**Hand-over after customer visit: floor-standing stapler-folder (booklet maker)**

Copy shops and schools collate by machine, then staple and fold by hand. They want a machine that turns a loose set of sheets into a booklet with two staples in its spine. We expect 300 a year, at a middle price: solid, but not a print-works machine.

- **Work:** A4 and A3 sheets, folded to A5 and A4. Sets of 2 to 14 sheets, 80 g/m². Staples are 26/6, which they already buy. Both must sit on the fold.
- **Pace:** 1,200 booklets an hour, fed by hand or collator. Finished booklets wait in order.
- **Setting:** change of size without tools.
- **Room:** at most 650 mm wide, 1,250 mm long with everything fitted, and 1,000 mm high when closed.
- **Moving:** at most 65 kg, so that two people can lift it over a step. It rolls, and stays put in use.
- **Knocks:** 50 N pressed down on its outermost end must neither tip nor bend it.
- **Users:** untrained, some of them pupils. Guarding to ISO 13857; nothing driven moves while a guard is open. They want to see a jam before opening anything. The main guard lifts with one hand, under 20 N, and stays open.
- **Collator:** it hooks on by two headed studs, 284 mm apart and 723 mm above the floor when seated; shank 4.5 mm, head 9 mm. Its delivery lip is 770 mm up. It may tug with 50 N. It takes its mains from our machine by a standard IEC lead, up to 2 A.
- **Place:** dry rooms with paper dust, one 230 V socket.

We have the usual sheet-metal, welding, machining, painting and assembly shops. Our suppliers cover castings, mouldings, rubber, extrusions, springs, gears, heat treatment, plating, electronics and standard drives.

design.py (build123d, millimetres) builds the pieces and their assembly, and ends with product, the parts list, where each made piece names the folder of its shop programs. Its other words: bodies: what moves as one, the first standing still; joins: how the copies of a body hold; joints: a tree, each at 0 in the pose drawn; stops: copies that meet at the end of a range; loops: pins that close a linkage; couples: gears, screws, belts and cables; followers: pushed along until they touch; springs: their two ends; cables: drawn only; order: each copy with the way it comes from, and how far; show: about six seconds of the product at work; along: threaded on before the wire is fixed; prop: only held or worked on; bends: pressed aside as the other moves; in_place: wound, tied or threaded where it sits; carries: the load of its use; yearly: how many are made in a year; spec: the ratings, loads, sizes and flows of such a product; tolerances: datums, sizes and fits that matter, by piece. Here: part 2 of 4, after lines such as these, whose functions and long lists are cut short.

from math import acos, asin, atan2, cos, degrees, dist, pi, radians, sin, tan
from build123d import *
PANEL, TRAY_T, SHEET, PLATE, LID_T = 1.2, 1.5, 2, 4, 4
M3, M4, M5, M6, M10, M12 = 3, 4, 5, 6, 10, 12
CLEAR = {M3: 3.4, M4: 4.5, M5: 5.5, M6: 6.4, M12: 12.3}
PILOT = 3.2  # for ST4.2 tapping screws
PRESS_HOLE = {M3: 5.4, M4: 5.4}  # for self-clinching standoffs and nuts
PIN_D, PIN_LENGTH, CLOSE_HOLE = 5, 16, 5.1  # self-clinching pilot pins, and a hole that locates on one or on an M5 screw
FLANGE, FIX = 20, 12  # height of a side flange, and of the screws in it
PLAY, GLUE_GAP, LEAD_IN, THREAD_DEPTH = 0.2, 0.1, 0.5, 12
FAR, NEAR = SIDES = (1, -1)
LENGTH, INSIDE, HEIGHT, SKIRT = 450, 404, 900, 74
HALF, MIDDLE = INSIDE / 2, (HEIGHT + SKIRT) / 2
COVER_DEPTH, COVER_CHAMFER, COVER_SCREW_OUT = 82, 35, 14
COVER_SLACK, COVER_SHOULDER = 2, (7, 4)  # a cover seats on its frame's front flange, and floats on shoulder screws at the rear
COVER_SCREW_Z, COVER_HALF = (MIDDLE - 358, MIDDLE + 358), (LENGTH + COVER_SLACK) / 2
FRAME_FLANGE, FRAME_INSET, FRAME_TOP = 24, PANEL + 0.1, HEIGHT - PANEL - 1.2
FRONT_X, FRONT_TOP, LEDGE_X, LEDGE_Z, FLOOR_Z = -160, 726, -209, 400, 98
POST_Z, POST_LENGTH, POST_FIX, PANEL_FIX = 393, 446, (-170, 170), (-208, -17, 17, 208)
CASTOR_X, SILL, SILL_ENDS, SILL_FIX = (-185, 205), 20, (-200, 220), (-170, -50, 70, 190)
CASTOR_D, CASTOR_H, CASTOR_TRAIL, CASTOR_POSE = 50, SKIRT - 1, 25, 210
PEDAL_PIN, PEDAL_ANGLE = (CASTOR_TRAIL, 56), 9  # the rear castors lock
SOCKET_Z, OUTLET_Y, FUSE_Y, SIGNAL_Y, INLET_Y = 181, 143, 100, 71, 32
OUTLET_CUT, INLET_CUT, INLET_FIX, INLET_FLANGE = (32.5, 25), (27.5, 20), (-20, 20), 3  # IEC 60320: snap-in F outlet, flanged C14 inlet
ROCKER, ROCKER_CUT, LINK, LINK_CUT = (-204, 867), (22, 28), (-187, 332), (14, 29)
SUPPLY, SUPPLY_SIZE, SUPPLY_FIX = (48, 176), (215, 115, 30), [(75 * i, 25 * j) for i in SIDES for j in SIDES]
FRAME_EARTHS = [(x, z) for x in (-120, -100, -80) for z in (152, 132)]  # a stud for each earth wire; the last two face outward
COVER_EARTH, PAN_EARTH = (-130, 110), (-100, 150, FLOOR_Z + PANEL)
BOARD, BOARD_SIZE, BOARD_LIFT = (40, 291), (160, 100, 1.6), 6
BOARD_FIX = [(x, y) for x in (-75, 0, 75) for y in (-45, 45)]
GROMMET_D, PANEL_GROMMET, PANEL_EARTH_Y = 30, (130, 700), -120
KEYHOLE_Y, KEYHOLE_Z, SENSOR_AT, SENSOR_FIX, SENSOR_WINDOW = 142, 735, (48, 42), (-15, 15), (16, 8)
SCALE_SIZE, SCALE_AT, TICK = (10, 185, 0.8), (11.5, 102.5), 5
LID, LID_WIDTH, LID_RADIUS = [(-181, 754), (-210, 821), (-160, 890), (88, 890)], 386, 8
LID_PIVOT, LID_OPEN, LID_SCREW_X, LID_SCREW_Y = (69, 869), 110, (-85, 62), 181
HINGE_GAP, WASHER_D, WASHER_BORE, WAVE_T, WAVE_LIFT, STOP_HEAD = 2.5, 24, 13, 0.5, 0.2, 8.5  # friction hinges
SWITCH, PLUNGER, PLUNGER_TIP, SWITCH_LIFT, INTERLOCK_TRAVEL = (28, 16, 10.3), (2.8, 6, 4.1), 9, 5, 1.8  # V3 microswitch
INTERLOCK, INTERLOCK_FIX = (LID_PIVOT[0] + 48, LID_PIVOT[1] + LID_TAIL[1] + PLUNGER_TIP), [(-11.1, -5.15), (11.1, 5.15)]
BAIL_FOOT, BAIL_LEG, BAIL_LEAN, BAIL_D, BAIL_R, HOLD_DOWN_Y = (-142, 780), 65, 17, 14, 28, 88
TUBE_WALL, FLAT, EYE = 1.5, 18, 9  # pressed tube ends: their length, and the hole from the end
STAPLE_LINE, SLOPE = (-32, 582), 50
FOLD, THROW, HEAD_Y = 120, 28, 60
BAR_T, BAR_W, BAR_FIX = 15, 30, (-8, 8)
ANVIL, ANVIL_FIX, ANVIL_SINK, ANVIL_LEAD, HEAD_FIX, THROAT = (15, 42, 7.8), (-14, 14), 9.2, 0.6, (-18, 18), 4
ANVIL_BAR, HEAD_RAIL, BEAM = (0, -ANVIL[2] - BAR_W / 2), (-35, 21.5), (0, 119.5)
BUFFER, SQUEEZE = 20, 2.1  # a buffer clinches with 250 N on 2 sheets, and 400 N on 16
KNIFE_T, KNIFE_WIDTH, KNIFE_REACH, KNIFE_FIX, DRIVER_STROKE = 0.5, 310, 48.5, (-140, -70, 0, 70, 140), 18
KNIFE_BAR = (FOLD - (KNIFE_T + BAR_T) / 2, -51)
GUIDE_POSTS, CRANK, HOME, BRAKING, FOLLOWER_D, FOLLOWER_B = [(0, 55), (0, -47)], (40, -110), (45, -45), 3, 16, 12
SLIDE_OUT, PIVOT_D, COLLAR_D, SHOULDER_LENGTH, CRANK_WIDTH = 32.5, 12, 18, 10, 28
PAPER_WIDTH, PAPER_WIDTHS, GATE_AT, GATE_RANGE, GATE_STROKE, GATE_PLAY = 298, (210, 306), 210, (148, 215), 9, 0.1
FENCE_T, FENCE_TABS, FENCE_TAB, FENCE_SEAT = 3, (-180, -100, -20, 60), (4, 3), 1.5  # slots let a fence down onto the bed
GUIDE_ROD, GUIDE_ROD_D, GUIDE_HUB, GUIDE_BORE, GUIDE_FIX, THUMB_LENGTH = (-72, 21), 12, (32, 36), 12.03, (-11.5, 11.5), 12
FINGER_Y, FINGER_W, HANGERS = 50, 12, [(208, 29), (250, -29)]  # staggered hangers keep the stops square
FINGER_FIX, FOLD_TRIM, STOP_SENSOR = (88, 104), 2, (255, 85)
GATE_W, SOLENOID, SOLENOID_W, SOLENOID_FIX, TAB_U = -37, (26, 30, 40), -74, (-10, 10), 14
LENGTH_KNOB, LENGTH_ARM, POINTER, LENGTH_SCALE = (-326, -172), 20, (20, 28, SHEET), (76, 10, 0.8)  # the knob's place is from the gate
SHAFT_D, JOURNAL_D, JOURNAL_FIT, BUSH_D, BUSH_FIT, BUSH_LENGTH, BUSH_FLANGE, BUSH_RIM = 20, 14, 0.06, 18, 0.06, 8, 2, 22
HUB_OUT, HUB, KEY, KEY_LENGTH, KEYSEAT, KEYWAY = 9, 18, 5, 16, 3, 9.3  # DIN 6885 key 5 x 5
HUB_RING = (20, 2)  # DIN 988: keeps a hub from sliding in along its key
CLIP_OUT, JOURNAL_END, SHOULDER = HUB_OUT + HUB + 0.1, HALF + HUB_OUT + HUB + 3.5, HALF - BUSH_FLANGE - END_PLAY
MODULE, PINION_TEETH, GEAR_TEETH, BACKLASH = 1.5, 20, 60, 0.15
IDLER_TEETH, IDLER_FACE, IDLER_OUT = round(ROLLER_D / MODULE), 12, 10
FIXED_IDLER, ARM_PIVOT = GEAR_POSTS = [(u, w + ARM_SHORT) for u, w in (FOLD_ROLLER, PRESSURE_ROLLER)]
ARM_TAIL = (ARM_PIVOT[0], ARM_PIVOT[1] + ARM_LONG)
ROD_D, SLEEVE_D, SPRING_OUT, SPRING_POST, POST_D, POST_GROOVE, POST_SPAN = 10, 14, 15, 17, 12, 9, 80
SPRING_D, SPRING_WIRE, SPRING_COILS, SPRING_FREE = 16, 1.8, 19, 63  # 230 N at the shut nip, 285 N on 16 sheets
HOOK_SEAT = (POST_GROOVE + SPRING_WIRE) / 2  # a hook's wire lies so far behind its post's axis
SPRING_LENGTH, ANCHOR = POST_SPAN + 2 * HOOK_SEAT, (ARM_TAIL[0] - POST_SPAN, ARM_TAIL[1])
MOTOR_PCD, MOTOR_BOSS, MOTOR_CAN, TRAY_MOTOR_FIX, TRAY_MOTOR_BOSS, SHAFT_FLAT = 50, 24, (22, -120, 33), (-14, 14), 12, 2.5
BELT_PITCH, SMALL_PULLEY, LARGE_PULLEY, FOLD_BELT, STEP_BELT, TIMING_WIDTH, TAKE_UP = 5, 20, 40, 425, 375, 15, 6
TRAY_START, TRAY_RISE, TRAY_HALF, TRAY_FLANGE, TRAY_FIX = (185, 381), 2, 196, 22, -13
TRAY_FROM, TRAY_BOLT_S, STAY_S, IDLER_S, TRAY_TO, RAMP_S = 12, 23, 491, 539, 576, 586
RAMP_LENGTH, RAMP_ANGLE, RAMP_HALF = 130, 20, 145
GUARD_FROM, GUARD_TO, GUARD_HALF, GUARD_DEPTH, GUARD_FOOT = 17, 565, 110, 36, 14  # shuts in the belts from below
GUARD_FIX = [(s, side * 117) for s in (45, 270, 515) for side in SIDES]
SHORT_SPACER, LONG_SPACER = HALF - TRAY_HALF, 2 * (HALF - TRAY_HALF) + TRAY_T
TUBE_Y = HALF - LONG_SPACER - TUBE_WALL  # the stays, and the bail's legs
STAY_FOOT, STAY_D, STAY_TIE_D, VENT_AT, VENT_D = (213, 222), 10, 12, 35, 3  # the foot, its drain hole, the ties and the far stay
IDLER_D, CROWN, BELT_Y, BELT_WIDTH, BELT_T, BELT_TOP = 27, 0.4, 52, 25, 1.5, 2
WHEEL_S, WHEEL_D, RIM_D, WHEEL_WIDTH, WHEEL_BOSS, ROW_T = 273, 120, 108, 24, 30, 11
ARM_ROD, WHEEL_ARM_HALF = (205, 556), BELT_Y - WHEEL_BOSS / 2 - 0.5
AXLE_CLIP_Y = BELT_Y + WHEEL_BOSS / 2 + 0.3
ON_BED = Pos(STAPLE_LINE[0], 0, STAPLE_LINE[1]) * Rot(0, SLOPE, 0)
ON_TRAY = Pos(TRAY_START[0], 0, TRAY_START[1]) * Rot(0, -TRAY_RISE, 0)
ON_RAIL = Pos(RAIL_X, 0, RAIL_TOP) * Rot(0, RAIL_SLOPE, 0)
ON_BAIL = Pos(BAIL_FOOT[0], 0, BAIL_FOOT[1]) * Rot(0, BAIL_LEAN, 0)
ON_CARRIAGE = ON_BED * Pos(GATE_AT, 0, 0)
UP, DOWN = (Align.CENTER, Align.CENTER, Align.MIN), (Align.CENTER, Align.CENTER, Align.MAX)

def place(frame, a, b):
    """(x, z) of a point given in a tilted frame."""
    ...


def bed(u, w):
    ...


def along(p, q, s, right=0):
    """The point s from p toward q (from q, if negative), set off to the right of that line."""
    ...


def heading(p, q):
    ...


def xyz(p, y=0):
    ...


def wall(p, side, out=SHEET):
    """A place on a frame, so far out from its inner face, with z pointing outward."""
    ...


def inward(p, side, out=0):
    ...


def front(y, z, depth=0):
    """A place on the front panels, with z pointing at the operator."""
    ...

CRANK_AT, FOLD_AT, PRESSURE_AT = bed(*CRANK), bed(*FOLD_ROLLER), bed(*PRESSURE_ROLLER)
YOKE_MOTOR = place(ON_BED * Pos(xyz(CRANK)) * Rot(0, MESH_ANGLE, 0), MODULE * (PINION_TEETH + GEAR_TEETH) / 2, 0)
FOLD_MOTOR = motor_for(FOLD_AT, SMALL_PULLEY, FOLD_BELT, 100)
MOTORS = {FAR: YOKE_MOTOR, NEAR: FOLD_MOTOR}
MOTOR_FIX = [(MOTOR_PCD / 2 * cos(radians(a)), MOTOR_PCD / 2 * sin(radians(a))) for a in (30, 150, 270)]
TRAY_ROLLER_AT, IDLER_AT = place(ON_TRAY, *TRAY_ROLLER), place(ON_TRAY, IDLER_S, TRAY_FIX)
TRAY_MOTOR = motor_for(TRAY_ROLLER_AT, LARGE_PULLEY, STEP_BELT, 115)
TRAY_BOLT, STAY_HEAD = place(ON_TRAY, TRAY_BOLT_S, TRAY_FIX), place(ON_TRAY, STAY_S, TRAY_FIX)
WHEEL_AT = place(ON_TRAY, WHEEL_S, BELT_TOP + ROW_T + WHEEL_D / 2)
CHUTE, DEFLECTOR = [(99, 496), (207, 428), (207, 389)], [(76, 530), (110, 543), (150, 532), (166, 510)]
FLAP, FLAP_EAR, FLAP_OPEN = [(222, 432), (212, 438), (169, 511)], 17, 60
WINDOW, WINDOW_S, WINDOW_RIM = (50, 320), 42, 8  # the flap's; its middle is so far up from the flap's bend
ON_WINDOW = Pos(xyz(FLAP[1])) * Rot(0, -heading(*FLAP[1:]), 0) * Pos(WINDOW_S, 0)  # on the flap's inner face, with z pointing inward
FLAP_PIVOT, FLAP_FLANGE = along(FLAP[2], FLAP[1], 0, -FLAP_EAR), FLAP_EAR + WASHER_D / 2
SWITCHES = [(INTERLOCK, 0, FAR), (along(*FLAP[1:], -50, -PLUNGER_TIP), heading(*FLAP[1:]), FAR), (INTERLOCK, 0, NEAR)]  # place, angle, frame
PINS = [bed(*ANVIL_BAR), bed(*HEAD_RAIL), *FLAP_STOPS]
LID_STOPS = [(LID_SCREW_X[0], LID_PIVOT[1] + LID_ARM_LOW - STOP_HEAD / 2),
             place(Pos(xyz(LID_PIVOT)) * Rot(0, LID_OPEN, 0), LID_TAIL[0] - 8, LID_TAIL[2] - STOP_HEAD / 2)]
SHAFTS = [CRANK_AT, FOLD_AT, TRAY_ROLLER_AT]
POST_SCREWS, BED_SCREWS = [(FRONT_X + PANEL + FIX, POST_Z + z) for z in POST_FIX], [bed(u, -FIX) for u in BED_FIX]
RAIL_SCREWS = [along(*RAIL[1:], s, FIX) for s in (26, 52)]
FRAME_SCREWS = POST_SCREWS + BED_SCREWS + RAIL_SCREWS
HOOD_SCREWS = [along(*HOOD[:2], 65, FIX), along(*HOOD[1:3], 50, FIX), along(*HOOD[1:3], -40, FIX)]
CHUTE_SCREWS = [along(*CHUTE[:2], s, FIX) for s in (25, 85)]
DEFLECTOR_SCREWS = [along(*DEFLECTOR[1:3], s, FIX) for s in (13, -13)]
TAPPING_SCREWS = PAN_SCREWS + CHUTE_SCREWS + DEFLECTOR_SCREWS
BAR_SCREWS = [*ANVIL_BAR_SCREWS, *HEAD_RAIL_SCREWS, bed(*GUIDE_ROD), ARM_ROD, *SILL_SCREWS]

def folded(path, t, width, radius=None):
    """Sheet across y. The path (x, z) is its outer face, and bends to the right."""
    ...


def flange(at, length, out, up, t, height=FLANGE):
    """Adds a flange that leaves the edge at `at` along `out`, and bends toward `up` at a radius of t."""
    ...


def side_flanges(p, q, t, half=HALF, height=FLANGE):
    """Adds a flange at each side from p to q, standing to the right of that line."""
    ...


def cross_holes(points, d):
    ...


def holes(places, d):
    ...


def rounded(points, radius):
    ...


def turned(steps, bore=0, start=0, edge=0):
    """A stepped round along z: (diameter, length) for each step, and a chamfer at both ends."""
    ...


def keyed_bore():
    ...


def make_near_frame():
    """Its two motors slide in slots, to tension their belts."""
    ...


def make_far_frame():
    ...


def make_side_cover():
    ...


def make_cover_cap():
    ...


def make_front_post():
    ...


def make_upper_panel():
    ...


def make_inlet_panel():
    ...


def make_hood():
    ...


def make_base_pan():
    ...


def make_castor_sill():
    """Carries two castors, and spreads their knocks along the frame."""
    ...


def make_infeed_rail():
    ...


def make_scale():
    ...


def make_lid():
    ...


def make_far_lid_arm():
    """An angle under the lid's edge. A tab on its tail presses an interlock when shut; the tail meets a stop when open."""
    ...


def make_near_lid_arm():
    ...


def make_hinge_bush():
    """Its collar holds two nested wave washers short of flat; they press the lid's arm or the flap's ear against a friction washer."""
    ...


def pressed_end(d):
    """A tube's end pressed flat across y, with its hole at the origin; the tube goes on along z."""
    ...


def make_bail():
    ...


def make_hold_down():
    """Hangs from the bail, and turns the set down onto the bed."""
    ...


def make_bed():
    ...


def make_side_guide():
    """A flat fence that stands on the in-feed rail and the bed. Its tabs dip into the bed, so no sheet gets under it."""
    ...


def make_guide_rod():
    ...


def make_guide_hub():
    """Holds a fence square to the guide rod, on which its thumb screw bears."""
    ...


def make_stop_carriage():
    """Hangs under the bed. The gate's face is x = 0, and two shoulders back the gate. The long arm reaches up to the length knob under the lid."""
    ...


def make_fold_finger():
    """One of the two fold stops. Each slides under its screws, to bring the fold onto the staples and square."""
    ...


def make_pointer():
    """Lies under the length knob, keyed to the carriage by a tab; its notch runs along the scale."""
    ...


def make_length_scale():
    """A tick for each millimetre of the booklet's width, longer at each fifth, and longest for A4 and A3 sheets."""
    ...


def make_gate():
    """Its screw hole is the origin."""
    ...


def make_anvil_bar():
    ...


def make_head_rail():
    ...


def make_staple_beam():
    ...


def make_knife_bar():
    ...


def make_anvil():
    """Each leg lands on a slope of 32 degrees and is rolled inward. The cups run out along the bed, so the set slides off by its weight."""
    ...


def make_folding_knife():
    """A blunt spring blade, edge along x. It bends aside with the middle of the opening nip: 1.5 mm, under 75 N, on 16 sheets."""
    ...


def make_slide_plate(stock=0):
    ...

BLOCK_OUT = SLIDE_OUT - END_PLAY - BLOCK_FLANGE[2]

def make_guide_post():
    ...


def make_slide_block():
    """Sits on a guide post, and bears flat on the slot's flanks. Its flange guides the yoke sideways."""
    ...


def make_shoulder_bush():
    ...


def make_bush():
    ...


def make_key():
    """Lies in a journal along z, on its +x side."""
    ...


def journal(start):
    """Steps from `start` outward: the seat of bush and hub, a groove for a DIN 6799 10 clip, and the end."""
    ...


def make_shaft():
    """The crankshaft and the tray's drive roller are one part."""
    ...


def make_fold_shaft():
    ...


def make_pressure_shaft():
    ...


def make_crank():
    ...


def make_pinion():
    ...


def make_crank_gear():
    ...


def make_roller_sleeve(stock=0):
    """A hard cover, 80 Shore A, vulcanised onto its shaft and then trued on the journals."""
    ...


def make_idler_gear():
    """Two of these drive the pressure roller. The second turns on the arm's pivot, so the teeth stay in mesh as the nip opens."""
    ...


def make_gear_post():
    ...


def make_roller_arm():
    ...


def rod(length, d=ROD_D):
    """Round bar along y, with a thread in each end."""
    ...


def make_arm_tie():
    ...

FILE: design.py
def make_spring_post():
    return turned([(POST_D, 7.5), (POST_GROOVE, 7), (POST_D, SPRING_POST - 14.5)], CLEAR[M5], edge=0.3)

def make_nip_spring():
    """Its hooks go round the grooves of two posts; its lengths run from hook to hook, on the middle of the wire."""
    hook, bore = SPRING_D - SPRING_WIRE, SPRING_D - 2 * SPRING_WIRE
    with BuildPart() as spring:
        with BuildSketch(Plane.XZ), Locations((0, SPRING_LENGTH / 2)):
            SlotOverall(SPRING_LENGTH, SPRING_D, rotation=90)
            SlotOverall(SPRING_LENGTH - SPRING_WIRE, bore, rotation=90, mode=Mode.SUBTRACT)
        extrude(amount=SPRING_WIRE / 2, both=True)
        with Locations((0, 0, SPRING_LENGTH / 2)):
            Box(SPRING_D, SPRING_D, SPRING_LENGTH - 2 * hook, mode=Mode.SUBTRACT)
        add(turned([(SPRING_D, SPRING_LENGTH - 2 * hook)], bore, hook))
    return spring.part


def make_chute():
    with BuildPart() as chute:
        add(folded(CHUTE, PANEL, INSIDE - 4 * PANEL))
        side_flanges(along(*CHUTE[:2], 10), along(*CHUTE[:2], 100), PANEL)
        cross_holes(CHUTE_SCREWS, PILOT)
    return chute.part


def make_deflector():
    with BuildPart() as deflector:
        add(folded(DEFLECTOR, PANEL, INSIDE - 4 * PANEL))
        side_flanges(*[along(*DEFLECTOR[1:3], s) for s in (8, -8)], PANEL)
        cross_holes(DEFLECTOR_SCREWS, PILOT)
    return deflector.part


def make_exit_flap():
    """Guards the rollers. Lifting it, to take out a stuck booklet, releases an interlock."""
    half = HALF - HINGE_GAP
    with BuildPart() as flap:
        add(folded(FLAP, SHEET, 2 * half - 4 * SHEET))
        side_flanges(along(*FLAP[1:], -47), FLAP[2], SHEET, half, FLAP_FLANGE)
        with Locations([xyz(FLAP_PIVOT, side * (half - SHEET / 2)) for side in SIDES]):
            Cylinder(WASHER_D / 2 - 1, SHEET, rotation=(90, 0, 0))
        cross_holes([FLAP_PIVOT], PIVOT_D)
        with BuildSketch(Plane(ON_WINDOW)):
            RectangleRounded(*WINDOW, 4)
        extrude(amount=-SHEET, mode=Mode.SUBTRACT)
    return flap.part


def make_flap_window():
    """Glued on from outside. Its middle fills the flap's opening flush, so no spine catches there."""
    with BuildPart() as window:
        with BuildSketch():
            RectangleRounded(WINDOW[0] + 2 * WINDOW_RIM, WINDOW[1] + 2 * WINDOW_RIM, WINDOW_RIM)
        extrude(amount=LID_T - SHEET)
        with BuildSketch(Plane.XY.offset(LID_T - SHEET)):
            RectangleRounded(WINDOW[0] - 4 * PLAY, WINDOW[1] - 4 * PLAY, 4)
        extrude(amount=SHEET)
    return window.part


# Tray and stacker

ON_RAMP = Pos(RAMP_S, 0, -TRAY_T) * Rot(0, -RAMP_ANGLE, 0)

def make_tray():
    half = TRAY_HALF - 2 * TRAY_T
    with BuildPart() as tray:
        add(folded([place(ON_RAMP, RAMP_LENGTH, 0), (RAMP_S, -TRAY_T), (TRAY_FROM, -TRAY_T)], TRAY_T, 2 * half))
        with BuildSketch(Plane(ON_RAMP)):
            Polygon((8, half), (RAMP_LENGTH, RAMP_HALF), (RAMP_LENGTH, half), align=None)
            mirror(about=Plane.XZ)
        extrude(amount=2 * TRAY_T, both=True, mode=Mode.SUBTRACT)
        side_flanges((TRAY_FROM, 0), (TRAY_TO, 0), TRAY_T, TRAY_HALF, TRAY_FLANGE)
        cross_holes([(s, TRAY_FIX) for s in (TRAY_BOLT_S, STAY_S, IDLER_S)], CLEAR[M5])
        holes(GUARD_FIX, M3)
        with Locations([(IDLER_S, side * BELT_Y) for side in SIDES]):  # windows that locate the idlers
            Box(24, BELT_WIDTH + 5, 4 * TRAY_T, mode=Mode.SUBTRACT)
    return tray.part


def make_belt_guard():
    """A trough under both belts, from the base pan to beyond their idlers. Its notches let it up past the stay tie and the idler axle."""
    end, top = GUARD_TO - 4, -TRAY_T - 2 * PANEL
    with BuildPart() as guard:
        add(folded([(GUARD_TO, -2 * TRAY_T), (GUARD_TO, -GUARD_DEPTH), (GUARD_FROM, -GUARD_DEPTH)], PANEL, 2 * GUARD_HALF - 4 * PANEL))
        side_flanges((end, -GUARD_DEPTH), (GUARD_FROM, -GUARD_DEPTH), PANEL, GUARD_HALF, GUARD_DEPTH + top)
        for side in SIDES:
            flange(((GUARD_FROM + end) / 2, side * (GUARD_HALF - PANEL), top), end - GUARD_FROM, (0, 0, 1), (0, side, 0), PANEL, GUARD_FOOT)
        with Locations([(s, side * GUARD_HALF, TRAY_FIX - STAY_TIE_D / 2 - 1) for s in (STAY_S, IDLER_S) for side in SIDES]):
            Box(STAY_TIE_D + 2, 40, GUARD_DEPTH, align=UP, mode=Mode.SUBTRACT)
        holes(GUARD_FIX, CLEAR[M3])
    return guard.part


def make_stay():
    length, neck = dist(STAY_FOOT, STAY_HEAD), FLAT - EYE + 1.2 * STAY_D
    end = pressed_end(STAY_D)
    with BuildPart() as stay:
        add(turned([(STAY_D, length - 2 * neck)], STAY_D - 2 * TUBE_WALL, neck))
        with Locations(Pos(), Pos(0, 0, length) * Rot(180, 0, 0)):
            add(end)
        with Locations(Pos(0, 0, VENT_AT) * Rot(0, 90, 0)):
            Cylinder(VENT_D / 2, STAY_D, align=UP, mode=Mode.SUBTRACT)
    return stay.part


def make_stay_tie():
    return rod(2 * (TUBE_Y - TUBE_WALL), STAY_TIE_D)


def make_short_spacer():
    return turned([(ROD_D, SHORT_SPACER)], CLEAR[M5], edge=0.3)


def make_long_spacer():
    return turned([(ROD_D, LONG_SPACER)], CLEAR[M5], edge=0.3)


def make_idler_axle():
    return rod(2 * (TRAY_HALF - TRAY_T))


def make_idler():
    """Crowned, so that its belt tracks."""
    bore, rim, half = (ROD_D + PLAY) / 2, IDLER_D / 2, BELT_WIDTH / 2 + 2
    with BuildPart() as idler:
        with BuildSketch(Plane.XZ):
            Polygon((bore, 0), (rim, 0), (rim, 5), (rim - CROWN, half), (bore, half), align=None)
            mirror(about=Plane.XZ)
        revolve(axis=Axis.Z)
    return idler.part


def make_arm_rod():
    return rod(INSIDE)


def make_arm_sleeve():
    return turned([(SLEEVE_D, HALF - WHEEL_ARM_HALF - 1)], SLEEVE_D - 2 * TUBE_WALL)

def make_wheel_arm():
    reach = dist(ARM_ROD, WHEEL_AT)
    with BuildPart() as arm:
        with Locations((reach / 2, 0, FIX)):
            Box(reach + 2 * FIX, 2 * WHEEL_ARM_HALF - 4 * TRAY_T, TRAY_T, align=DOWN)
        side_flanges((-FIX, FIX), (reach + FIX, FIX), TRAY_T, WHEEL_ARM_HALF, TRAY_FLANGE)
        cross_holes([(0, 0), (reach, 0)], ROD_D + 0.3)
    return arm.part


def make_wheel_axle():
    end = [(7, 0.95), (ROD_D, 3)]  # groove for a DIN 6799 7 clip
    return turned([*end[::-1], (ROD_D, 2 * AXLE_CLIP_Y), *end], start=-AXLE_CLIP_Y - 3.95, edge=0.5)


def make_stacker_wheel():
    rim, side, boss, bore, skin, draft = RIM_D / 2, WHEEL_WIDTH / 2, WHEEL_BOSS / 2, ROD_D / 2 + 0.15, 3, 0.15
    with BuildPart() as wheel:
        with BuildSketch(Plane.XZ):
            Polygon((bore, 0), (rim, 0), (rim - draft, side), (rim - skin, side), (rim - skin - draft, skin / 2),
                    (bore + skin + 2 * draft, skin / 2), (bore + skin, boss), (bore + draft, boss), align=None)
            fillet(vertices().group_by(Axis.Y)[1], 1.5)
            mirror(about=Plane.XZ)
        revolve(axis=Axis.Z)
    return wheel.part


def make_tyre():
    return turned([(WHEEL_D, WHEEL_WIDTH)], RIM_D + GLUE_GAP, -WHEEL_WIDTH / 2)


def make_control_board():
    with BuildPart() as board:
        Box(*BOARD_SIZE, align=UP)
        holes(BOARD_FIX, 3.2)
    return board.part


# Bought parts, as plain outlines

def screw(d, length):
    return turned([(d, length), {M3: (5.6, 2.4), M4: (8, 3.1), 4.2: (8, 3.5), M5: (9.5, 3.7), M6: (12, 4.6)}[d]], start=-length)


def countersunk_screw(d, length):
    with BuildPart() as fastener:
        Cylinder(d / 2, length, align=DOWN)
        Cone(d / 2, 1.12 * d, 0.62 * d, align=DOWN)
    return fastener.part


def hexagon_screw(d, length, flats, height):
    with BuildPart() as fastener:
        with BuildSketch():
            RegularPolygon(flats / 2, 6, major_radius=False)
        extrude(amount=height)
        Cylinder(d / 2, length, align=DOWN)
    return fastener.part


def nut(d, flats, height):
    with BuildPart() as hexagon:
        with BuildSketch():
            RegularPolygon(flats / 2, 6, major_radius=False)
        extrude(amount=height)
        Hole(d / 2)
    return hexagon.part


def press_nut(d, shank, body):
    """Self-clinching: the knurled shank lies in the sheet, below z = 0."""
    return turned([(PRESS_HOLE[d], shank), body], d, -shank)


def snap_in(cut, t, depth, well=None):
    """A panel part: a bezel on z = 0, the body below, and barbs behind a panel t thick."""
    with BuildPart() as unit:
        with BuildSketch():
            RectangleRounded(cut[0] + 3, cut[1] + 3, 2)
        extrude(amount=2.5)
        Box(cut[0] - PLAY, cut[1] - PLAY, depth, align=DOWN)
        with Locations((0, 0, -t)):
            Box(6, cut[1] + 1, 2, align=DOWN)
        if well:
            with Locations((0, 0, 2.5)):
                Box(*well, align=DOWN, mode=Mode.SUBTRACT)
    return unit.part


IEC_PINS = [(-7, -2), (7, -2), (0, 2)]  # IEC 60320: live, neutral, earth


def mains_inlet():
    with BuildPart() as inlet:
        with BuildSketch():
            half = [(15, -11.5), (25, -3), (25, 3), (15, 11.5)]
            rounded(half + [(-x, -y) for x, y in half], 3)
        extrude(amount=INLET_FLANGE)
        Box(INLET_CUT[0] - PLAY, INLET_CUT[1] - PLAY, 22, align=DOWN)
        with BuildSketch(Plane.XY.offset(INLET_FLANGE)):
            Rectangle(24.5, 16.5)
            chamfer(vertices().group_by(Axis.Y)[-1], 5)
        extrude(amount=-17, mode=Mode.SUBTRACT)
        with Locations(IEC_PINS):
            Box(2, 4, 15, align=DOWN)
        with Locations([(x, 0, INLET_FLANGE) for x in INLET_FIX]):
            CounterSinkHole(CLEAR[M3] / 2, 1.12 * M3, counter_sink_angle=90)
    return inlet.part


def mains_outlet():
    with BuildPart() as outlet:
        add(snap_in(OUTLET_CUT, PANEL, 22))
        with Locations(IEC_PINS):
            Box(2.5, 5, 30, mode=Mode.SUBTRACT)
    return outlet.part


def link_socket():
    with BuildPart() as socket:
        add(snap_in(LINK_CUT, SHEET, 20, (10, 22, 10)))
        with GridLocations(5, 7, 2, 2):
            Cylinder(1, 8, align=DOWN)
    return socket.part


def rocker_switch():
    with BuildPart() as switch:
        add(snap_in(ROCKER_CUT, SHEET, 28))
        with BuildSketch(Plane.YZ):
            Polygon((-11, 2), (11, 2), (11, 7), (0, 4), (-11, 3.5), align=None)
        extrude(amount=9, both=True)
    return switch.part


def power_supply():
    with BuildPart() as supply:
        Box(*SUPPLY_SIZE, align=UP)
        with Locations(SUPPLY_FIX):
            Hole(M4 / 2, 5)
        with Locations((60, 18, SUPPLY_SIZE[2])):  # its fan stirs the air, and the metal of frame and cover sheds the heat
            Hole(29, 3)
    return supply.part


def paper_sensor():
    with BuildPart() as sensor:
        Box(12, 38, 4, align=DOWN)
        Box(12, 20, 14, align=DOWN)
        with BuildSketch():
            SlotOverall(15, 7, rotation=90)
        extrude(amount=1.5)
        holes([(0, y) for y in SENSOR_FIX], CLEAR[M3])
    return sensor.part


def interlock_switch():
    with BuildPart() as switch:
        Box(*SWITCH)
        holes(INTERLOCK_FIX, 3.2)
        with Locations((0, PLUNGER[1] / 2 - PLUNGER_TIP)):
            Box(PLUNGER[0] + PLAY, PLUNGER[1], PLUNGER[2] + PLAY, mode=Mode.SUBTRACT)
    return switch.part


def staple_head():
    """Magazine, foot and nose. The staple line is x = 0, and the foot stands on z = 0."""
    with BuildPart() as head:
        with Locations((0, 0, THROAT - HEAD_W)):
            Box(24, 24, 46, align=UP)
        chamfer(edges().filter_by(Axis.Y).group_by(Axis.Z)[0], 6)
        Box(130, 24, 20, align=(Align.MAX, Align.CENTER, Align.MIN))
        with Locations((HEAD_RAIL[0], 0)):
            Box(BAR_W, 48, 4, align=UP)
        holes([(HEAD_RAIL[0], y) for y in HEAD_FIX], CLEAR[M5])
        Box(6.3, 13.3, 2 * HEAD_W, mode=Mode.SUBTRACT)
    return head.part


def staple_driver():
    length = DRIVER_W - DRIVER_STROKE - 0.1
    with BuildPart() as driver:
        Box(20, 20, 4, align=DOWN)
        Box(6, 13, length - 8, align=DOWN)
        Box(0.6, 12.7, length, align=DOWN)
    return driver.part


def solenoid():
    with BuildPart() as body:
        Box(*SOLENOID)
        with Locations((0, 0, SOLENOID[2] / 2)):
            Hole(5.1, 20 + GATE_STROKE)
        with Locations([Pos(SOLENOID[0] / 2, 0, w) * Rot(0, 90, 0) for w in SOLENOID_FIX]):
            Hole(M4 / 2, 6)
    return body.part


def solenoid_plunger():
    """The gate is screwed to a flat at its top, at z = 0."""
    with BuildPart() as plunger:
        add(turned([(10, 42)], start=-37))
        with Locations((SHEET / 2, 0)):
            Box(10, 10, 10, align=(Align.MAX, Align.CENTER, Align.CENTER), mode=Mode.SUBTRACT)
        holes([Rot(0, 90, 0)], M3)
    return plunger.part


def gear_motor():
    """The mounting face is z = 0, with a spigot below it; the motor's can points to -y."""
    with BuildPart() as motor:
        add(turned([(MOTOR_BOSS - PLAY, 3), (66, 48)], start=-3))
        with Locations(Pos(MOTOR_CAN) * Rot(-90, 0, 0)):
            Cylinder(31.5, 130, align=UP)
        Hole(8.6, 20)
        with Locations(MOTOR_FIX):
            Hole(M5 / 2, 12)
    return motor.part


def motor_shaft():
    key = make_key()
    with BuildPart() as shaft:
        add(turned([(17, 19.9 + HUB_OUT), *journal(HALF + HUB_OUT)], start=-19.9, edge=0.5))
        with Locations((0, 0, HUB_OUT + HUB / 2)):
            add(key, mode=Mode.SUBTRACT)
    return shaft.part


def tray_motor():
    with BuildPart() as motor:
        add(turned([(TRAY_MOTOR_BOSS, 6), (37, 24), (33, 33)], start=-6))
        Cylinder(3.1, 12, mode=Mode.SUBTRACT)
        with Locations([(x, 0) for x in TRAY_MOTOR_FIX]):
            Hole(M3 / 2, 5)
    return motor.part


def tray_motor_shaft():
    with BuildPart() as shaft:
        add(turned([(6, 21)], start=0.1, edge=0.5))
        with Locations((SHAFT_FLAT, 0, 9)):
            Box(2, 6, 13, align=(Align.MIN, Align.CENTER, Align.MIN), mode=Mode.SUBTRACT)
    return shaft.part


def pulley_d(teeth):
    return teeth * BELT_PITCH / pi - 1.14  # HTD 5M outside diameter


def pulley(teeth, keyed=True):
    with BuildPart() as wheel:
        rim = (pulley_d(teeth) + 5, 1)
        add(turned([rim, (pulley_d(teeth), HUB - 2), rim], start=-HUB / 2))
        if keyed:
            keyed_bore()
        else:
            Hole(3.01)
            with Locations(Rot(0, 90, 0)):
                Cylinder(M4 / 2, pulley_d(teeth), align=UP, mode=Mode.SUBTRACT)
    return wheel.part


def belt(wheels, t, width):
    """A closed belt across y, round wheels (centre, radius) that are listed anticlockwise."""
    pairs = list(zip(wheels, wheels[1:] + wheels[:1]))
    normals = [heading(p, q) - degrees(acos((r - s) / dist(p, q))) for (p, r), (q, s) in pairs]
    with BuildPart() as loop:
        with BuildSketch(Plane.XZ):
            for extra, mode in ((t, Mode.ADD), (0, Mode.SUBTRACT)):
                with BuildLine():
                    arcs = [CenterArc(p, r + extra, normals[k - 1], (normals[k] - normals[k - 1]) % 360) for k, (p, r) in enumerate(wheels)]
                    for k, arc in enumerate(arcs):
                        Line(arcs[k - 1] @ 1, arc @ 0)
                make_face(mode=mode)
        extrude(amount=width / 2, both=True)
    return loop.part


def castor_fork():
    """The swivel axis is z, and the floor is z = 0."""
    with BuildPart() as fork:
        with BuildSketch(Plane.XZ):
            rounded([(-13, 60), (CASTOR_TRAIL - 5, 17), (CASTOR_TRAIL + 9, 20), (14, 60)], 4)
        extrude(amount=12.5, both=True)
        Box(120, 20, 54, align=UP, mode=Mode.SUBTRACT)
        add(turned([(36, 5), (30, 3), (12, 5)], start=CASTOR_H - 18))
        with Locations((CASTOR_TRAIL, 0, CASTOR_D / 2)):
            Cylinder(4, 25, rotation=(90, 0, 0))
        with BuildSketch(Plane.XZ.offset(12.5), Plane.XZ.offset(-16)), Locations((CASTOR_TRAIL, CASTOR_D / 2)):  # the axle's head and nut
            RegularPolygon(5, 6, major_radius=False)
        extrude(amount=3.5)
    return fork.part


def brake_fork():
    with BuildPart() as fork:
        add(castor_fork())
        with Locations([xyz(PEDAL_PIN, side * 11) for side in SIDES]), Locations((-6, 0)):
            Box(22, 2, 6)
        with Locations(xyz(PEDAL_PIN)):
            Cylinder(2, 23, rotation=(90, 0, 0))
    return fork.part


def brake_pedal():
    with BuildPart() as pedal:
        with BuildSketch(Plane.XZ):
            Polygon((21, 52.5), (32, 53), (38, 49), (40, 56), (60, 56), (60, 60), (21, 60), align=None)
        extrude(amount=9.8, both=True)
        cross_holes([PEDAL_PIN], 4.2)
    return pedal.part


def castor_stem():
    with BuildPart() as stem:
        add(turned([(36, 5), (28, 5), (M10, 15)], start=CASTOR_H - 10, edge=1))
        with Locations((0, 0, CASTOR_H - 10)):
            Hole(6.1, 5.1)
    return stem.part


def castor_wheel():
    with BuildPart() as wheel:
        Cylinder(CASTOR_D / 2, 19)
        fillet(edges().filter_by(GeomType.CIRCLE), 3)
        with BuildSketch(Plane.XY.offset(9.5), Plane.XY.offset(-7.5)):
            Circle(18)
            Circle(8, mode=Mode.SUBTRACT)
        extrude(amount=-2, mode=Mode.SUBTRACT)
        Hole(4.1)
    return wheel.part


def booklets():
    """A shingled row that lies on the belts and climbs the tray's ramp."""
    crests = [(s, ROW_T + 2 + (s - 300) * 0.03 + max(0, s - 500) ** 2 / 1400) for s in range(700, 299, -25)]
    with BuildPart() as row:
        with BuildSketch(Plane.XZ):
            Polygon((60, 0), (RAMP_S, 0), (720, 49), (717, 58), *[p for s, h in crests for p in ((s, h - 2), (s - 1, h))],
                    (290, ROW_T), (215, ROW_T), (215, ROW_T - 3), (60, 3), align=None)
        extrude(amount=297 / 2, both=True)
    return row.part


# Assembly

HEAD_W, DRIVER_W = HEAD_RAIL[1] + BAR_T / 2, BEAM[1] - BAR_W / 2 - BUFFER + SQUEEZE - THROW + DRIVER_STROKE
HUB_MIDDLE = HUB_OUT + HUB / 2
ACROSS = Rot(90, 0, 0)  # lays a piece's z across the machine
FLIP = Rot(180, 0, 0)
BOTH = [(1, "far", FAR), (2, "near", NEAR)]
HUBS = [(CRANK_AT, FAR), (CRANK_AT, NEAR), (FOLD_AT, NEAR), (TRAY_ROLLER_AT, NEAR), (YOKE_MOTOR, FAR), (FOLD_MOTOR, NEAR), (FOLD_AT, FAR), (PRESSURE_AT, FAR)]
HINGES = [(p, side) for p in (LID_PIVOT, FLAP_PIVOT) for side in SIDES]  # the last has no springs, and floats
ON_SWITCHES = [Pos(xyz(p, side * (HALF - SWITCH_LIFT - SWITCH[2] / 2))) * ACROSS * Rot(0, 0, angle) for p, angle, side in SWITCHES]
ON_GUIDES = [ON_BED * Pos(xyz(GUIDE_ROD, side * (PAPER_WIDTH / 2 + FENCE_T))) * Rot(0, 0, 90 - 90 * side) * Rot(-90, 0, 0) for side in SIDES]
ON_SENSORS = [ON_RAIL * Pos(SENSOR_AT), ON_BED * Pos(STOP_SENSOR)]  # the second sees the set reach the fold stop
CASTORS = [Pos(x, side * (HALF - SILL / 2)) * Rot(0, 0, CASTOR_POSE) for x in CASTOR_X for side in SIDES]
CASTOR_AXLE = Pos(CASTOR_TRAIL, 0, CASTOR_D / 2) * ACROSS
EARTHS = [*[(wall(p, FAR, 0), SHEET) for p in FRAME_EARTHS[:4]], *[(inward(p, FAR, SHEET), SHEET) for p in FRAME_EARTHS[4:]],
          (front(PANEL_EARTH_Y, SOCKET_Z, PANEL), PANEL), (Pos(PAN_EARTH) * FLIP, PANEL)]
IN_COVER = wall(COVER_EARTH, FAR, SHEET + COVER_DEPTH - PANEL - 0.8)  # on the flange of a weld stud
EARTH_TAGS = [at for at, _ in EARTHS] + [IN_COVER]

PRESS_NUTS = [seat for k, name, side in BOTH for seat in (
    *[(f"{name.title()} frame-1", Pos(e * (LENGTH / 2 - FRAME_INSET - SHEET), side * (HALF + COVER_SCREW_OUT), z) * Rot(0, -90 * e, 0)) for e in SIDES for z in COVER_SCREW_Z],
    *[(f"Front post-{k}", front(side * (HALF - FIX), POST_Z + z, PANEL + SHEET) * FLIP) for z in PANEL_FIX],
    *[(host, inward(p, side, -SHEET)) for host, screws in ((f"Front post-{k}", POST_SCREWS), ("Bed-1", BED_SCREWS), ("Infeed rail-1", RAIL_SCREWS)) for p in screws])]
ON_BOARD = wall(BOARD, FAR, SHEET + BOARD_LIFT)
BOARD_HOLES = [Pos(p) for p in BOARD_FIX]


def hub(p, side, out=HUB_MIDDLE):
    """A place on a shaft, with x toward its key. The pressure roller stands half a tooth on."""
    return wall(p, side, out) * Rot(0, 0, side * SLOPE + (p == PRESSURE_AT) * 180 / PINION_TEETH)


def crank_pin(side):
    return hub(CRANK_AT, side, HUB_OUT + HUB) * Pos(THROW, 0)


if __name__ == "__main__":
    cover, cap, post, sill, scale_strip = make_side_cover(), make_cover_cap(), make_front_post(), make_castor_sill(), make_scale()
    hold_down, pinion, anvil, slide, guide_post = make_hold_down(), make_pinion(), make_anvil(), make_slide_plate(), make_guide_post()
    shoulder, bush, shaft, key, sleeve = make_shoulder_bush(), make_bush(), make_shaft(), make_key(), make_roller_sleeve()
    arm, spring_post, spring, stay, idler = make_roller_arm(), make_spring_post(), make_nip_spring(), make_stay(), make_idler()
    short, long, arm_sleeve, wheel, tyre = make_short_spacer(), make_long_spacer(), make_arm_sleeve(), make_stacker_wheel(), make_tyre()
    m3x6, m3x25, m4x6, m4x8, m4x12, tapping = screw(M3, 6), screw(M3, 25), screw(M4, 6), screw(M4, 8), screw(M4, 12), screw(4.2, 9.5)
    m5x12, m5x16, m5x20, m5x25, m5x30 = (screw(M5, length) for length in (12, 16, 20, 25, 30))
    m4_press_nut, m3_nut, m5_nut, m12_nut = press_nut(M4, 1.4, (7.9, 2)), nut(M3, 5.5, 4), nut(M5, 8, 4.7), nut(M12, 18, 6)
    m4_washer, thumb_screw = turned([(9, 0.8)], 4.3), turned([(M5, THUMB_LENGTH), (12, 10), (20, 10)], start=-THUMB_LENGTH, edge=0.5)
    grommet = turned([(GROMMET_D + 4, 2), (GROMMET_D - PLAY, SHEET), (GROMMET_D + 0.8, 2)], GROMMET_D - 4, -2)
    assembly = Compound(children=[
        Pos(0, HALF) * make_far_frame(),  # Far frame-1
        Pos(0, -HALF) * make_near_frame(),  # Near frame-1
        *[wall((COVER_SLACK / 2, MIDDLE), s) * cover for s in SIDES],  # Side cover
        *[Pos(COVER_SLACK / 2, s * (HALF + SHEET), z) * Rot(0, 0, 90 - 90 * s) * cap for s in SIDES for z in (SKIRT, HEIGHT - PANEL)],  # Cover cap
        *[Pos(-LENGTH / 2, s * (HALF + COVER_SCREW_OUT), z) * Rot(0, -90, 0) * m4x8 for s in SIDES for z in COVER_SCREW_Z],  # Cover screw
        *[Pos(LENGTH / 2 - FRAME_INSET, s * (HALF + COVER_SCREW_OUT), z) * Rot(0, 90, 0) * turned([(M4, 6), COVER_SHOULDER, (11, 2.5)], start=-6, edge=0.5)
          for s in SIDES for z in COVER_SCREW_Z],  # Shoulder screw

        *[wall((FRONT_X + PANEL, POST_Z), s, 0) * post for s in SIDES],  # Front post
        make_upper_panel(),  # Upper panel-1
        make_inlet_panel(),  # Inlet panel-1
        *[front(s * (HALF - FIX), POST_Z + z) * m4x8 for s in SIDES for z in PANEL_FIX],  # Panel screw
        make_hood(),  # Hood-1
        make_base_pan(),  # Base pan-1
        *[wall(p, s) * m4x8 for s in SIDES for p in FRAME_SCREWS],  # Frame screw
        *[at * m4_press_nut for _, at in PRESS_NUTS],  # Press nut
        *[inward(p, s, SHEET) * turned([(PIN_D, PIN_LENGTH)], edge=0.3) for s in SIDES for p in PINS],  # Pilot pin
        *[wall(p, s) * tapping for s in SIDES for p in TAPPING_SCREWS],  # Tapping screw
        *[wall(p, s) * tapping for s in SIDES for p in HOOD_SCREWS],  # Hood screw
        *[wall(p, s) * m5x12 for s in SIDES for p in BAR_SCREWS],  # Bar screw
        *[Pos(0, s * (HALF - SILL / 2), CASTOR_H + SILL / 2) * sill for s in SIDES],  # Castor sill
        *[at * castor_stem() for at in CASTORS[:2]],  # Castor stem
        *[at * castor_fork() for at in CASTORS[:2]],  # Castor fork
        *[at * CASTOR_AXLE * castor_wheel() for at in CASTORS[:2]],  # Castor wheel
        *[at * castor_stem() for at in CASTORS[2:]],  # Rear castor stem
        *[at * brake_fork() for at in CASTORS[2:]],  # Rear castor fork
        *[at * CASTOR_AXLE * castor_wheel() for at in CASTORS[2:]],  # Rear castor wheel
        *[at * brake_pedal() for at in CASTORS[2:]],  # Rear castor brake

        make_infeed_rail(),  # Infeed rail-1
        *[ON_RAIL * Pos(SCALE_AT[0], s * SCALE_AT[1]) * scale_strip for s in SIDES],  # Scale
        make_lid(),  # Lid-1
        Pos(xyz(LID_PIVOT, HALF - HINGE_GAP)) * make_far_lid_arm(),  # Far lid arm-1
        Pos(xyz(LID_PIVOT, HINGE_GAP - HALF)) * make_near_lid_arm(),  # Near lid arm-1
        *[Pos(x, s * LID_SCREW_Y, LID[-1][1]) * m4_washer for s in SIDES for x in LID_SCREW_X],  # Lid washer
        *[Pos(x, s * LID_SCREW_Y, LID[-1][1] + 0.8) * screw(M4, 16) for s in SIDES for x in LID_SCREW_X],  # Lid screw
        *[Pos(x, s * LID_SCREW_Y, LID[-1][1] - LID_T - SHEET) * FLIP * nut(M4, 7, 5) for s in SIDES for x in LID_SCREW_X],  # Lid nut
        *[inward(p, s) * turned([(M5, 8), (STOP_HEAD, 5)], start=-8) for s in SIDES for p in LID_STOPS],  # Stop screw
        *[wall(p, s) * m5_nut for s in SIDES for p in LID_STOPS],  # Outer nut
        *[inward(p, s) * turned([(WASHER_D, HINGE_GAP)], WASHER_BORE) for p, s in HINGES],  # Friction washer
        *[inward(p, s, -HINGE_GAP - SHEET - t) * turned([(WASHER_D, WAVE_T)], WASHER_BORE) for p, s in HINGES[:3] for t in (0, WAVE_T + WAVE_LIFT)],  # Wave washer
        *[inward(p, s) * make_hinge_bush() for p, s in HINGES],  # Hinge bush
        *[inward(p, s, -SHOULDER_LENGTH) * m5x20 for p, s in HINGES],  # Pivot screw
        *[wall(p, s) * m5_nut for p, s in HINGES],  # Hinge nut
        ON_BAIL * make_bail(),  # Bail-1
        *[Pos(0, s * HOLD_DOWN_Y) * hold_down for s in SIDES],  # Hold down
        *[ON_BAIL * Pos(-BAIL_D / 2 - PANEL, s * HOLD_DOWN_Y, BAIL_LEG) * Rot(0, -90, 0) * tapping for s in SIDES],  # Hold down screw

        ON_BED * make_bed(),  # Bed-1
        ON_BED * Pos(xyz(GUIDE_ROD)) * make_guide_rod(),  # Guide rod-1
        *[ON_BED * Pos(0, s * (PAPER_WIDTH + FENCE_T) / 2) * make_side_guide() for s in SIDES],  # Side guide
        *[at * make_guide_hub() for at in ON_GUIDES],  # Guide hub
        *[at * Pos(u, 0, -FENCE_T) * FLIP * m4x12 for at in ON_GUIDES for u in GUIDE_FIX],  # Guide screw
        *[at * Pos(0, -GUIDE_ROD_D / 2 - THUMB_LENGTH, GUIDE_HUB[1] / 2) * ACROSS * thumb_screw for at in ON_GUIDES],  # Thumb screw
        ON_CARRIAGE * make_stop_carriage(),  # Stop carriage-1
        *[ON_CARRIAGE * Pos(0, s * FINGER_Y) * make_fold_finger() for s in SIDES],  # Fold finger
        *[ON_CARRIAGE * Pos(u, s * FINGER_Y, -2 * SHEET - PLATE - 0.8) * m4_washer for s in SIDES for u in FINGER_FIX],  # Finger washer
        *[ON_CARRIAGE * Pos(u, s * FINGER_Y, -2 * SHEET - PLATE - 0.8) * FLIP * m4x6 for s in SIDES for u in FINGER_FIX],  # Finger screw
        *[ON_BED * Pos(p) * FLIP * turned([(M5, 20)]) for p in HANGERS],  # Hanger stud
        *[ON_BED * Pos(*p, -SHEET) * FLIP * shoulder for p in HANGERS],  # Shoulder bush
        *[ON_BED * Pos(*p, -SHEET - SHOULDER_LENGTH) * FLIP * nut(M5, 8, 6.2) for p in HANGERS],  # Hanger nut
        ON_CARRIAGE * Pos(0, 0, GATE_W) * make_gate(),  # Gate-1
        ON_CARRIAGE * Pos(0, 0, GATE_W) * Rot(0, -90, 0) * m3x6,  # Gate screw-1
        ON_CARRIAGE * Pos(SHEET / 2, 0, SOLENOID_W) * solenoid(),  # Solenoid-1
        ON_CARRIAGE * Pos(SHEET / 2, 0, GATE_W) * solenoid_plunger(),  # Solenoid plunger-1
        *[ON_CARRIAGE * Pos(TAB_U + PLATE, 0, SOLENOID_W + w) * Rot(0, 90, 0) * m4x8 for w in SOLENOID_FIX],  # Solenoid screw
        ON_CARRIAGE * Pos(LENGTH_KNOB) * make_pointer(),  # Pointer-1
        ON_CARRIAGE * Pos(*LENGTH_KNOB, POINTER[2]) * thumb_screw,  # Length knob-1
        ON_BED * Pos(LENGTH_KNOB) * Pos(sum(GATE_RANGE) / 2, -(POINTER[1] + LENGTH_SCALE[1]) / 2 - 0.5) * make_length_scale(),  # Length scale-1

        ON_BED * Pos(xyz(ANVIL_BAR)) * make_anvil_bar(),  # Anvil bar-1
        *[ON_BED * Pos(0, s * HEAD_Y) * anvil for s in SIDES],  # Anvil
        *[ON_BED * Pos(0, s * HEAD_Y + y, -0.12) * countersunk_screw(M4, 16) for s in SIDES for y in ANVIL_FIX],  # Anvil screw
        ON_BED * Pos(xyz(HEAD_RAIL)) * Rot(0, 90, 0) * make_head_rail(),  # Head rail-1
        *[ON_BED * Pos(0, s * HEAD_Y, HEAD_W) * staple_head() for s in SIDES],  # Staple head
        *[ON_BED * Pos(0, s * HEAD_Y, DRIVER_W) * staple_driver() for s in SIDES],  # Staple driver
        *[ON_BED * Pos(HEAD_RAIL[0], s * HEAD_Y + y, HEAD_W + 4) * m5x12 for s in SIDES for y in HEAD_FIX],  # Head screw
        ON_BED * Pos(xyz(BEAM)) * make_staple_beam(),  # Staple beam-1
        *[ON_BED * Pos(0, s * HEAD_Y, BEAM[1] - BAR_W / 2) * turned([(BUFFER, BUFFER), (M6, 10)], start=-BUFFER) for s in SIDES],  # Buffer
        ON_BED * Pos(xyz(KNIFE_BAR)) * make_knife_bar(),  # Knife bar-1
        ON_BED * Pos(FOLD + KNIFE_T / 2, 0, KNIFE_BAR[1]) * Rot(0, -90, 0) * make_folding_knife(),  # Folding knife-1
        *[ON_BED * Pos(FOLD + KNIFE_T / 2, y, KNIFE_BAR[1]) * Rot(0, 90, 0) * m4x8 for y in KNIFE_FIX],  # Knife screw
        *[ON_BED * Pos(0, s * (HALF + SLIDE_OUT + PLATE / 2)) * ACROSS * slide for s in SIDES],  # Slide plate
        *[wall(bed(u, w + d), s, SLIDE_OUT + PLATE) * m5x12 for s in SIDES for u, w in (BEAM, KNIFE_BAR) for d in BAR_FIX],  # Yoke screw
        *[wall(bed(*p), s) * guide_post for s in SIDES for p in GUIDE_POSTS],  # Guide post
        *[inward(bed(*p), s) * screw(M6, 12) for s in SIDES for p in GUIDE_POSTS],  # Post screw
        *[hub(bed(*p), s, BLOCK_OUT) * make_slide_block() for s in SIDES for p in GUIDE_POSTS],  # Slide block

        *[wall(p, s, 0) * bush for s in SIDES for p in SHAFTS],  # Bush
        *[hub(p, FAR, -HALF) * shaft for p in (CRANK_AT, TRAY_ROLLER_AT)],  # Shaft
        hub(FOLD_AT, FAR, -HALF) * make_fold_shaft(),  # Fold shaft-1
        *[hub(p, s, HUB_OUT - HUB_RING[1]) * turned([HUB_RING], JOURNAL_D) for p, s in HUBS if p in SHAFTS],  # Hub ring
        *[hub(p, s) * key for p, s in HUBS],  # Key
        *[hub(p, s, CLIP_OUT) * turned([(20, 1.2)], 10) for p, s in HUBS],  # Hub clip
        hub(CRANK_AT, FAR) * make_crank_gear(),  # Crank gear-1
        hub(CRANK_AT, NEAR) * make_crank(),  # Crank-1
        *[crank_pin(s) * turned([(12.5, 0.2), (10, FOLLOWER_B - 0.4), (12.5, 0.2)], M5) for s in SIDES],  # Roller hub
        *[crank_pin(s) * turned([(FOLLOWER_D, FOLLOWER_B - 1)], 10.1, 0.5) for s in SIDES],  # Crank roller
        *[crank_pin(s) * Pos(0, 0, FOLLOWER_B) * turned([(M5, 20), (8.5, 5)], start=-20) for s in SIDES],  # Crank screw
        *[hub(p, FAR) * pinion for p in (YOKE_MOTOR, FOLD_AT, PRESSURE_AT)],  # Pinion
        *[wall(bed(*p), FAR) * make_gear_post() for p in GEAR_POSTS],  # Gear post
        *[hub(bed(*p), FAR, IDLER_OUT + IDLER_FACE / 2) * Rot(0, 0, turn) * make_idler_gear() for p, turn in zip(GEAR_POSTS, (180 / IDLER_TEETH, 0))],  # Idler gear
        *[wall(bed(*p), FAR, IDLER_OUT + IDLER_FACE + PLAY) * turned([(15, 1.2)], 5.3) for p in GEAR_POSTS],  # Gear washer
        *[wall(bed(*p), FAR, IDLER_OUT + IDLER_FACE + PLAY + 1.2) * m5x30 for p in GEAR_POSTS],  # Gear screw

        *[inward(MOTORS[s], s) * Rot(0, 0, 90 - 90 * s) * gear_motor() for s in SIDES],  # Gear motor
        *[hub(MOTORS[s], s, 0) * motor_shaft() for s in SIDES],  # Motor shaft
        *[wall((MOTORS[s][0] + x, MOTORS[s][1] + z), s) * m5x12 for s in SIDES for x, z in MOTOR_FIX],  # Motor screw
        *[hub(p, NEAR) * pulley(SMALL_PULLEY) for p in (FOLD_MOTOR, FOLD_AT)],  # Small pulley
        hub(TRAY_ROLLER_AT, NEAR) * pulley(LARGE_PULLEY),  # Large pulley-1
        Pos(0, -HALF - HUB_MIDDLE) * belt([(p, pulley_d(SMALL_PULLEY) / 2) for p in (FOLD_MOTOR, FOLD_AT)], 1.8, TIMING_WIDTH),  # Timing belt-1
        inward(TRAY_MOTOR, NEAR) * tray_motor(),  # Tray motor-1
        hub(TRAY_MOTOR, NEAR, 0) * tray_motor_shaft(),  # Tray motor shaft-1
        *[wall(TRAY_MOTOR, NEAR) * Pos(x, 0) * hexagon_screw(M3, 6, 5.5, 2) for x in TRAY_MOTOR_FIX],  # Tray motor screw
        hub(TRAY_MOTOR, NEAR) * pulley(SMALL_PULLEY, keyed=False),  # Tray pulley-1
        hub(TRAY_MOTOR, NEAR) * Pos(SHAFT_FLAT + 8, 0) * Rot(0, 90, 0) * turned([(M4, 8)], start=-8),  # Set screw-1
        Pos(0, -HALF - HUB_MIDDLE) * belt([(TRAY_MOTOR, pulley_d(SMALL_PULLEY) / 2), (TRAY_ROLLER_AT, pulley_d(LARGE_PULLEY) / 2)], 1.8, TIMING_WIDTH),  # Tray timing belt-1
        hub(PRESSURE_AT, FAR, -HALF) * make_pressure_shaft(),  # Pressure shaft-1
        *[Pos(xyz(p)) * ACROSS * sleeve for p in (FOLD_AT, PRESSURE_AT)],  # Roller sleeve
        *[ON_BED * Pos(xyz(ARM_PIVOT, s * (HALF + SHEET + PLAY + PLATE / 2))) * ACROSS * arm for s in SIDES],  # Roller arm
        *[wall(PRESSURE_AT, s, SHEET + PLAY) * bush for s in SIDES],  # Bush
        wall(bed(*ARM_PIVOT), NEAR) * shoulder,  # Shoulder bush-3
        wall(bed(*ARM_PIVOT), NEAR, SHEET + SHOULDER_LENGTH) * m5x20,  # Pivot screw-5
        Pos(xyz(bed(*ARM_TAIL))) * make_arm_tie(),  # Arm tie-1
        *[wall(bed(*p), s, out) * spring_post for p, out in ((ANCHOR, SHEET), (ARM_TAIL, SHEET + PLAY + PLATE)) for s in SIDES],  # Spring post
        *[wall(bed(*ANCHOR), s, SHEET + SPRING_POST) * m5x25 for s in SIDES],  # Anchor screw
        *[wall(bed(*ARM_TAIL), s, SHEET + PLAY + PLATE + SPRING_POST) * m5x30 for s in SIDES],  # Tie screw
        *[ON_BED * Pos(ANCHOR[0] - HOOK_SEAT, s * (HALF + SPRING_OUT), ANCHOR[1]) * Rot(0, 90, 0) * spring for s in SIDES],  # Nip spring

        make_chute(),  # Chute-1
        make_deflector(),  # Deflector-1
        make_exit_flap(),  # Exit flap-1
        ON_WINDOW * Pos(0, 0, -LID_T) * make_flap_window(),  # Flap window-1

        ON_TRAY * make_tray(),  # Tray-1
        ON_TRAY * make_belt_guard(),  # Belt guard-1
        *[ON_TRAY * Pos(p) * FLIP * turned([(M3, 8)]) for p in GUARD_FIX],  # Guard stud
        *[ON_TRAY * Pos(*p, -TRAY_T - PANEL) * FLIP * m3_nut for p in GUARD_FIX],  # Guard nut
        *[Pos(xyz(STAY_FOOT, s * TUBE_Y)) * Rot(0, 90 - heading(STAY_FOOT, STAY_HEAD), 0) * stay for s in SIDES],  # Stay
        *[Pos(xyz(p)) * make_stay_tie() for p in (STAY_FOOT, STAY_HEAD)],  # Stay tie
        *[inward(p, s, out) * short for p, out in ((TRAY_BOLT, 0), (STAY_HEAD, -SHORT_SPACER - TRAY_T)) for s in SIDES],  # Short spacer
        *[inward(p, s) * long for p in (STAY_FOOT, BAIL_FOOT) for s in SIDES],  # Long spacer
        *[wall(p, s, out) * m5x16 for s in SIDES for p, out in ((TRAY_BOLT, SHEET), (STAY_HEAD, -SHORT_SPACER))],  # Tray screw
        *[wall(p, s) * m5x25 for s in SIDES for p in (STAY_FOOT, BAIL_FOOT)],  # Foot screw
        *[inward(p, s, out) * m5_nut for s in SIDES for p, out in ((bed(*ARM_PIVOT), 0), (bed(*ANCHOR), 0), (TRAY_BOLT, -SHORT_SPACER - TRAY_T),
                                                                   (BAIL_FOOT, -LONG_SPACER - 2 * TUBE_WALL))],  # Inner nut
        inward(bed(*FIXED_IDLER), FAR) * m5_nut,  # Inner nut-9
        Pos(xyz(IDLER_AT)) * make_idler_axle(),  # Idler axle-1
        *[wall(IDLER_AT, s, -SHORT_SPACER) * m5x12 for s in SIDES],  # Axle screw
        *[Pos(xyz(IDLER_AT, s * BELT_Y)) * ACROSS * idler for s in SIDES],  # Idler
        *[Pos(0, s * BELT_Y) * belt([(TRAY_ROLLER_AT, SHAFT_D / 2), (IDLER_AT, IDLER_D / 2)], BELT_T, BELT_WIDTH) for s in SIDES],  # Tray belt
        Pos(xyz(ARM_ROD)) * make_arm_rod(),  # Arm rod-1
        *[inward(ARM_ROD, s, -0.5) * arm_sleeve for s in SIDES],  # Arm sleeve
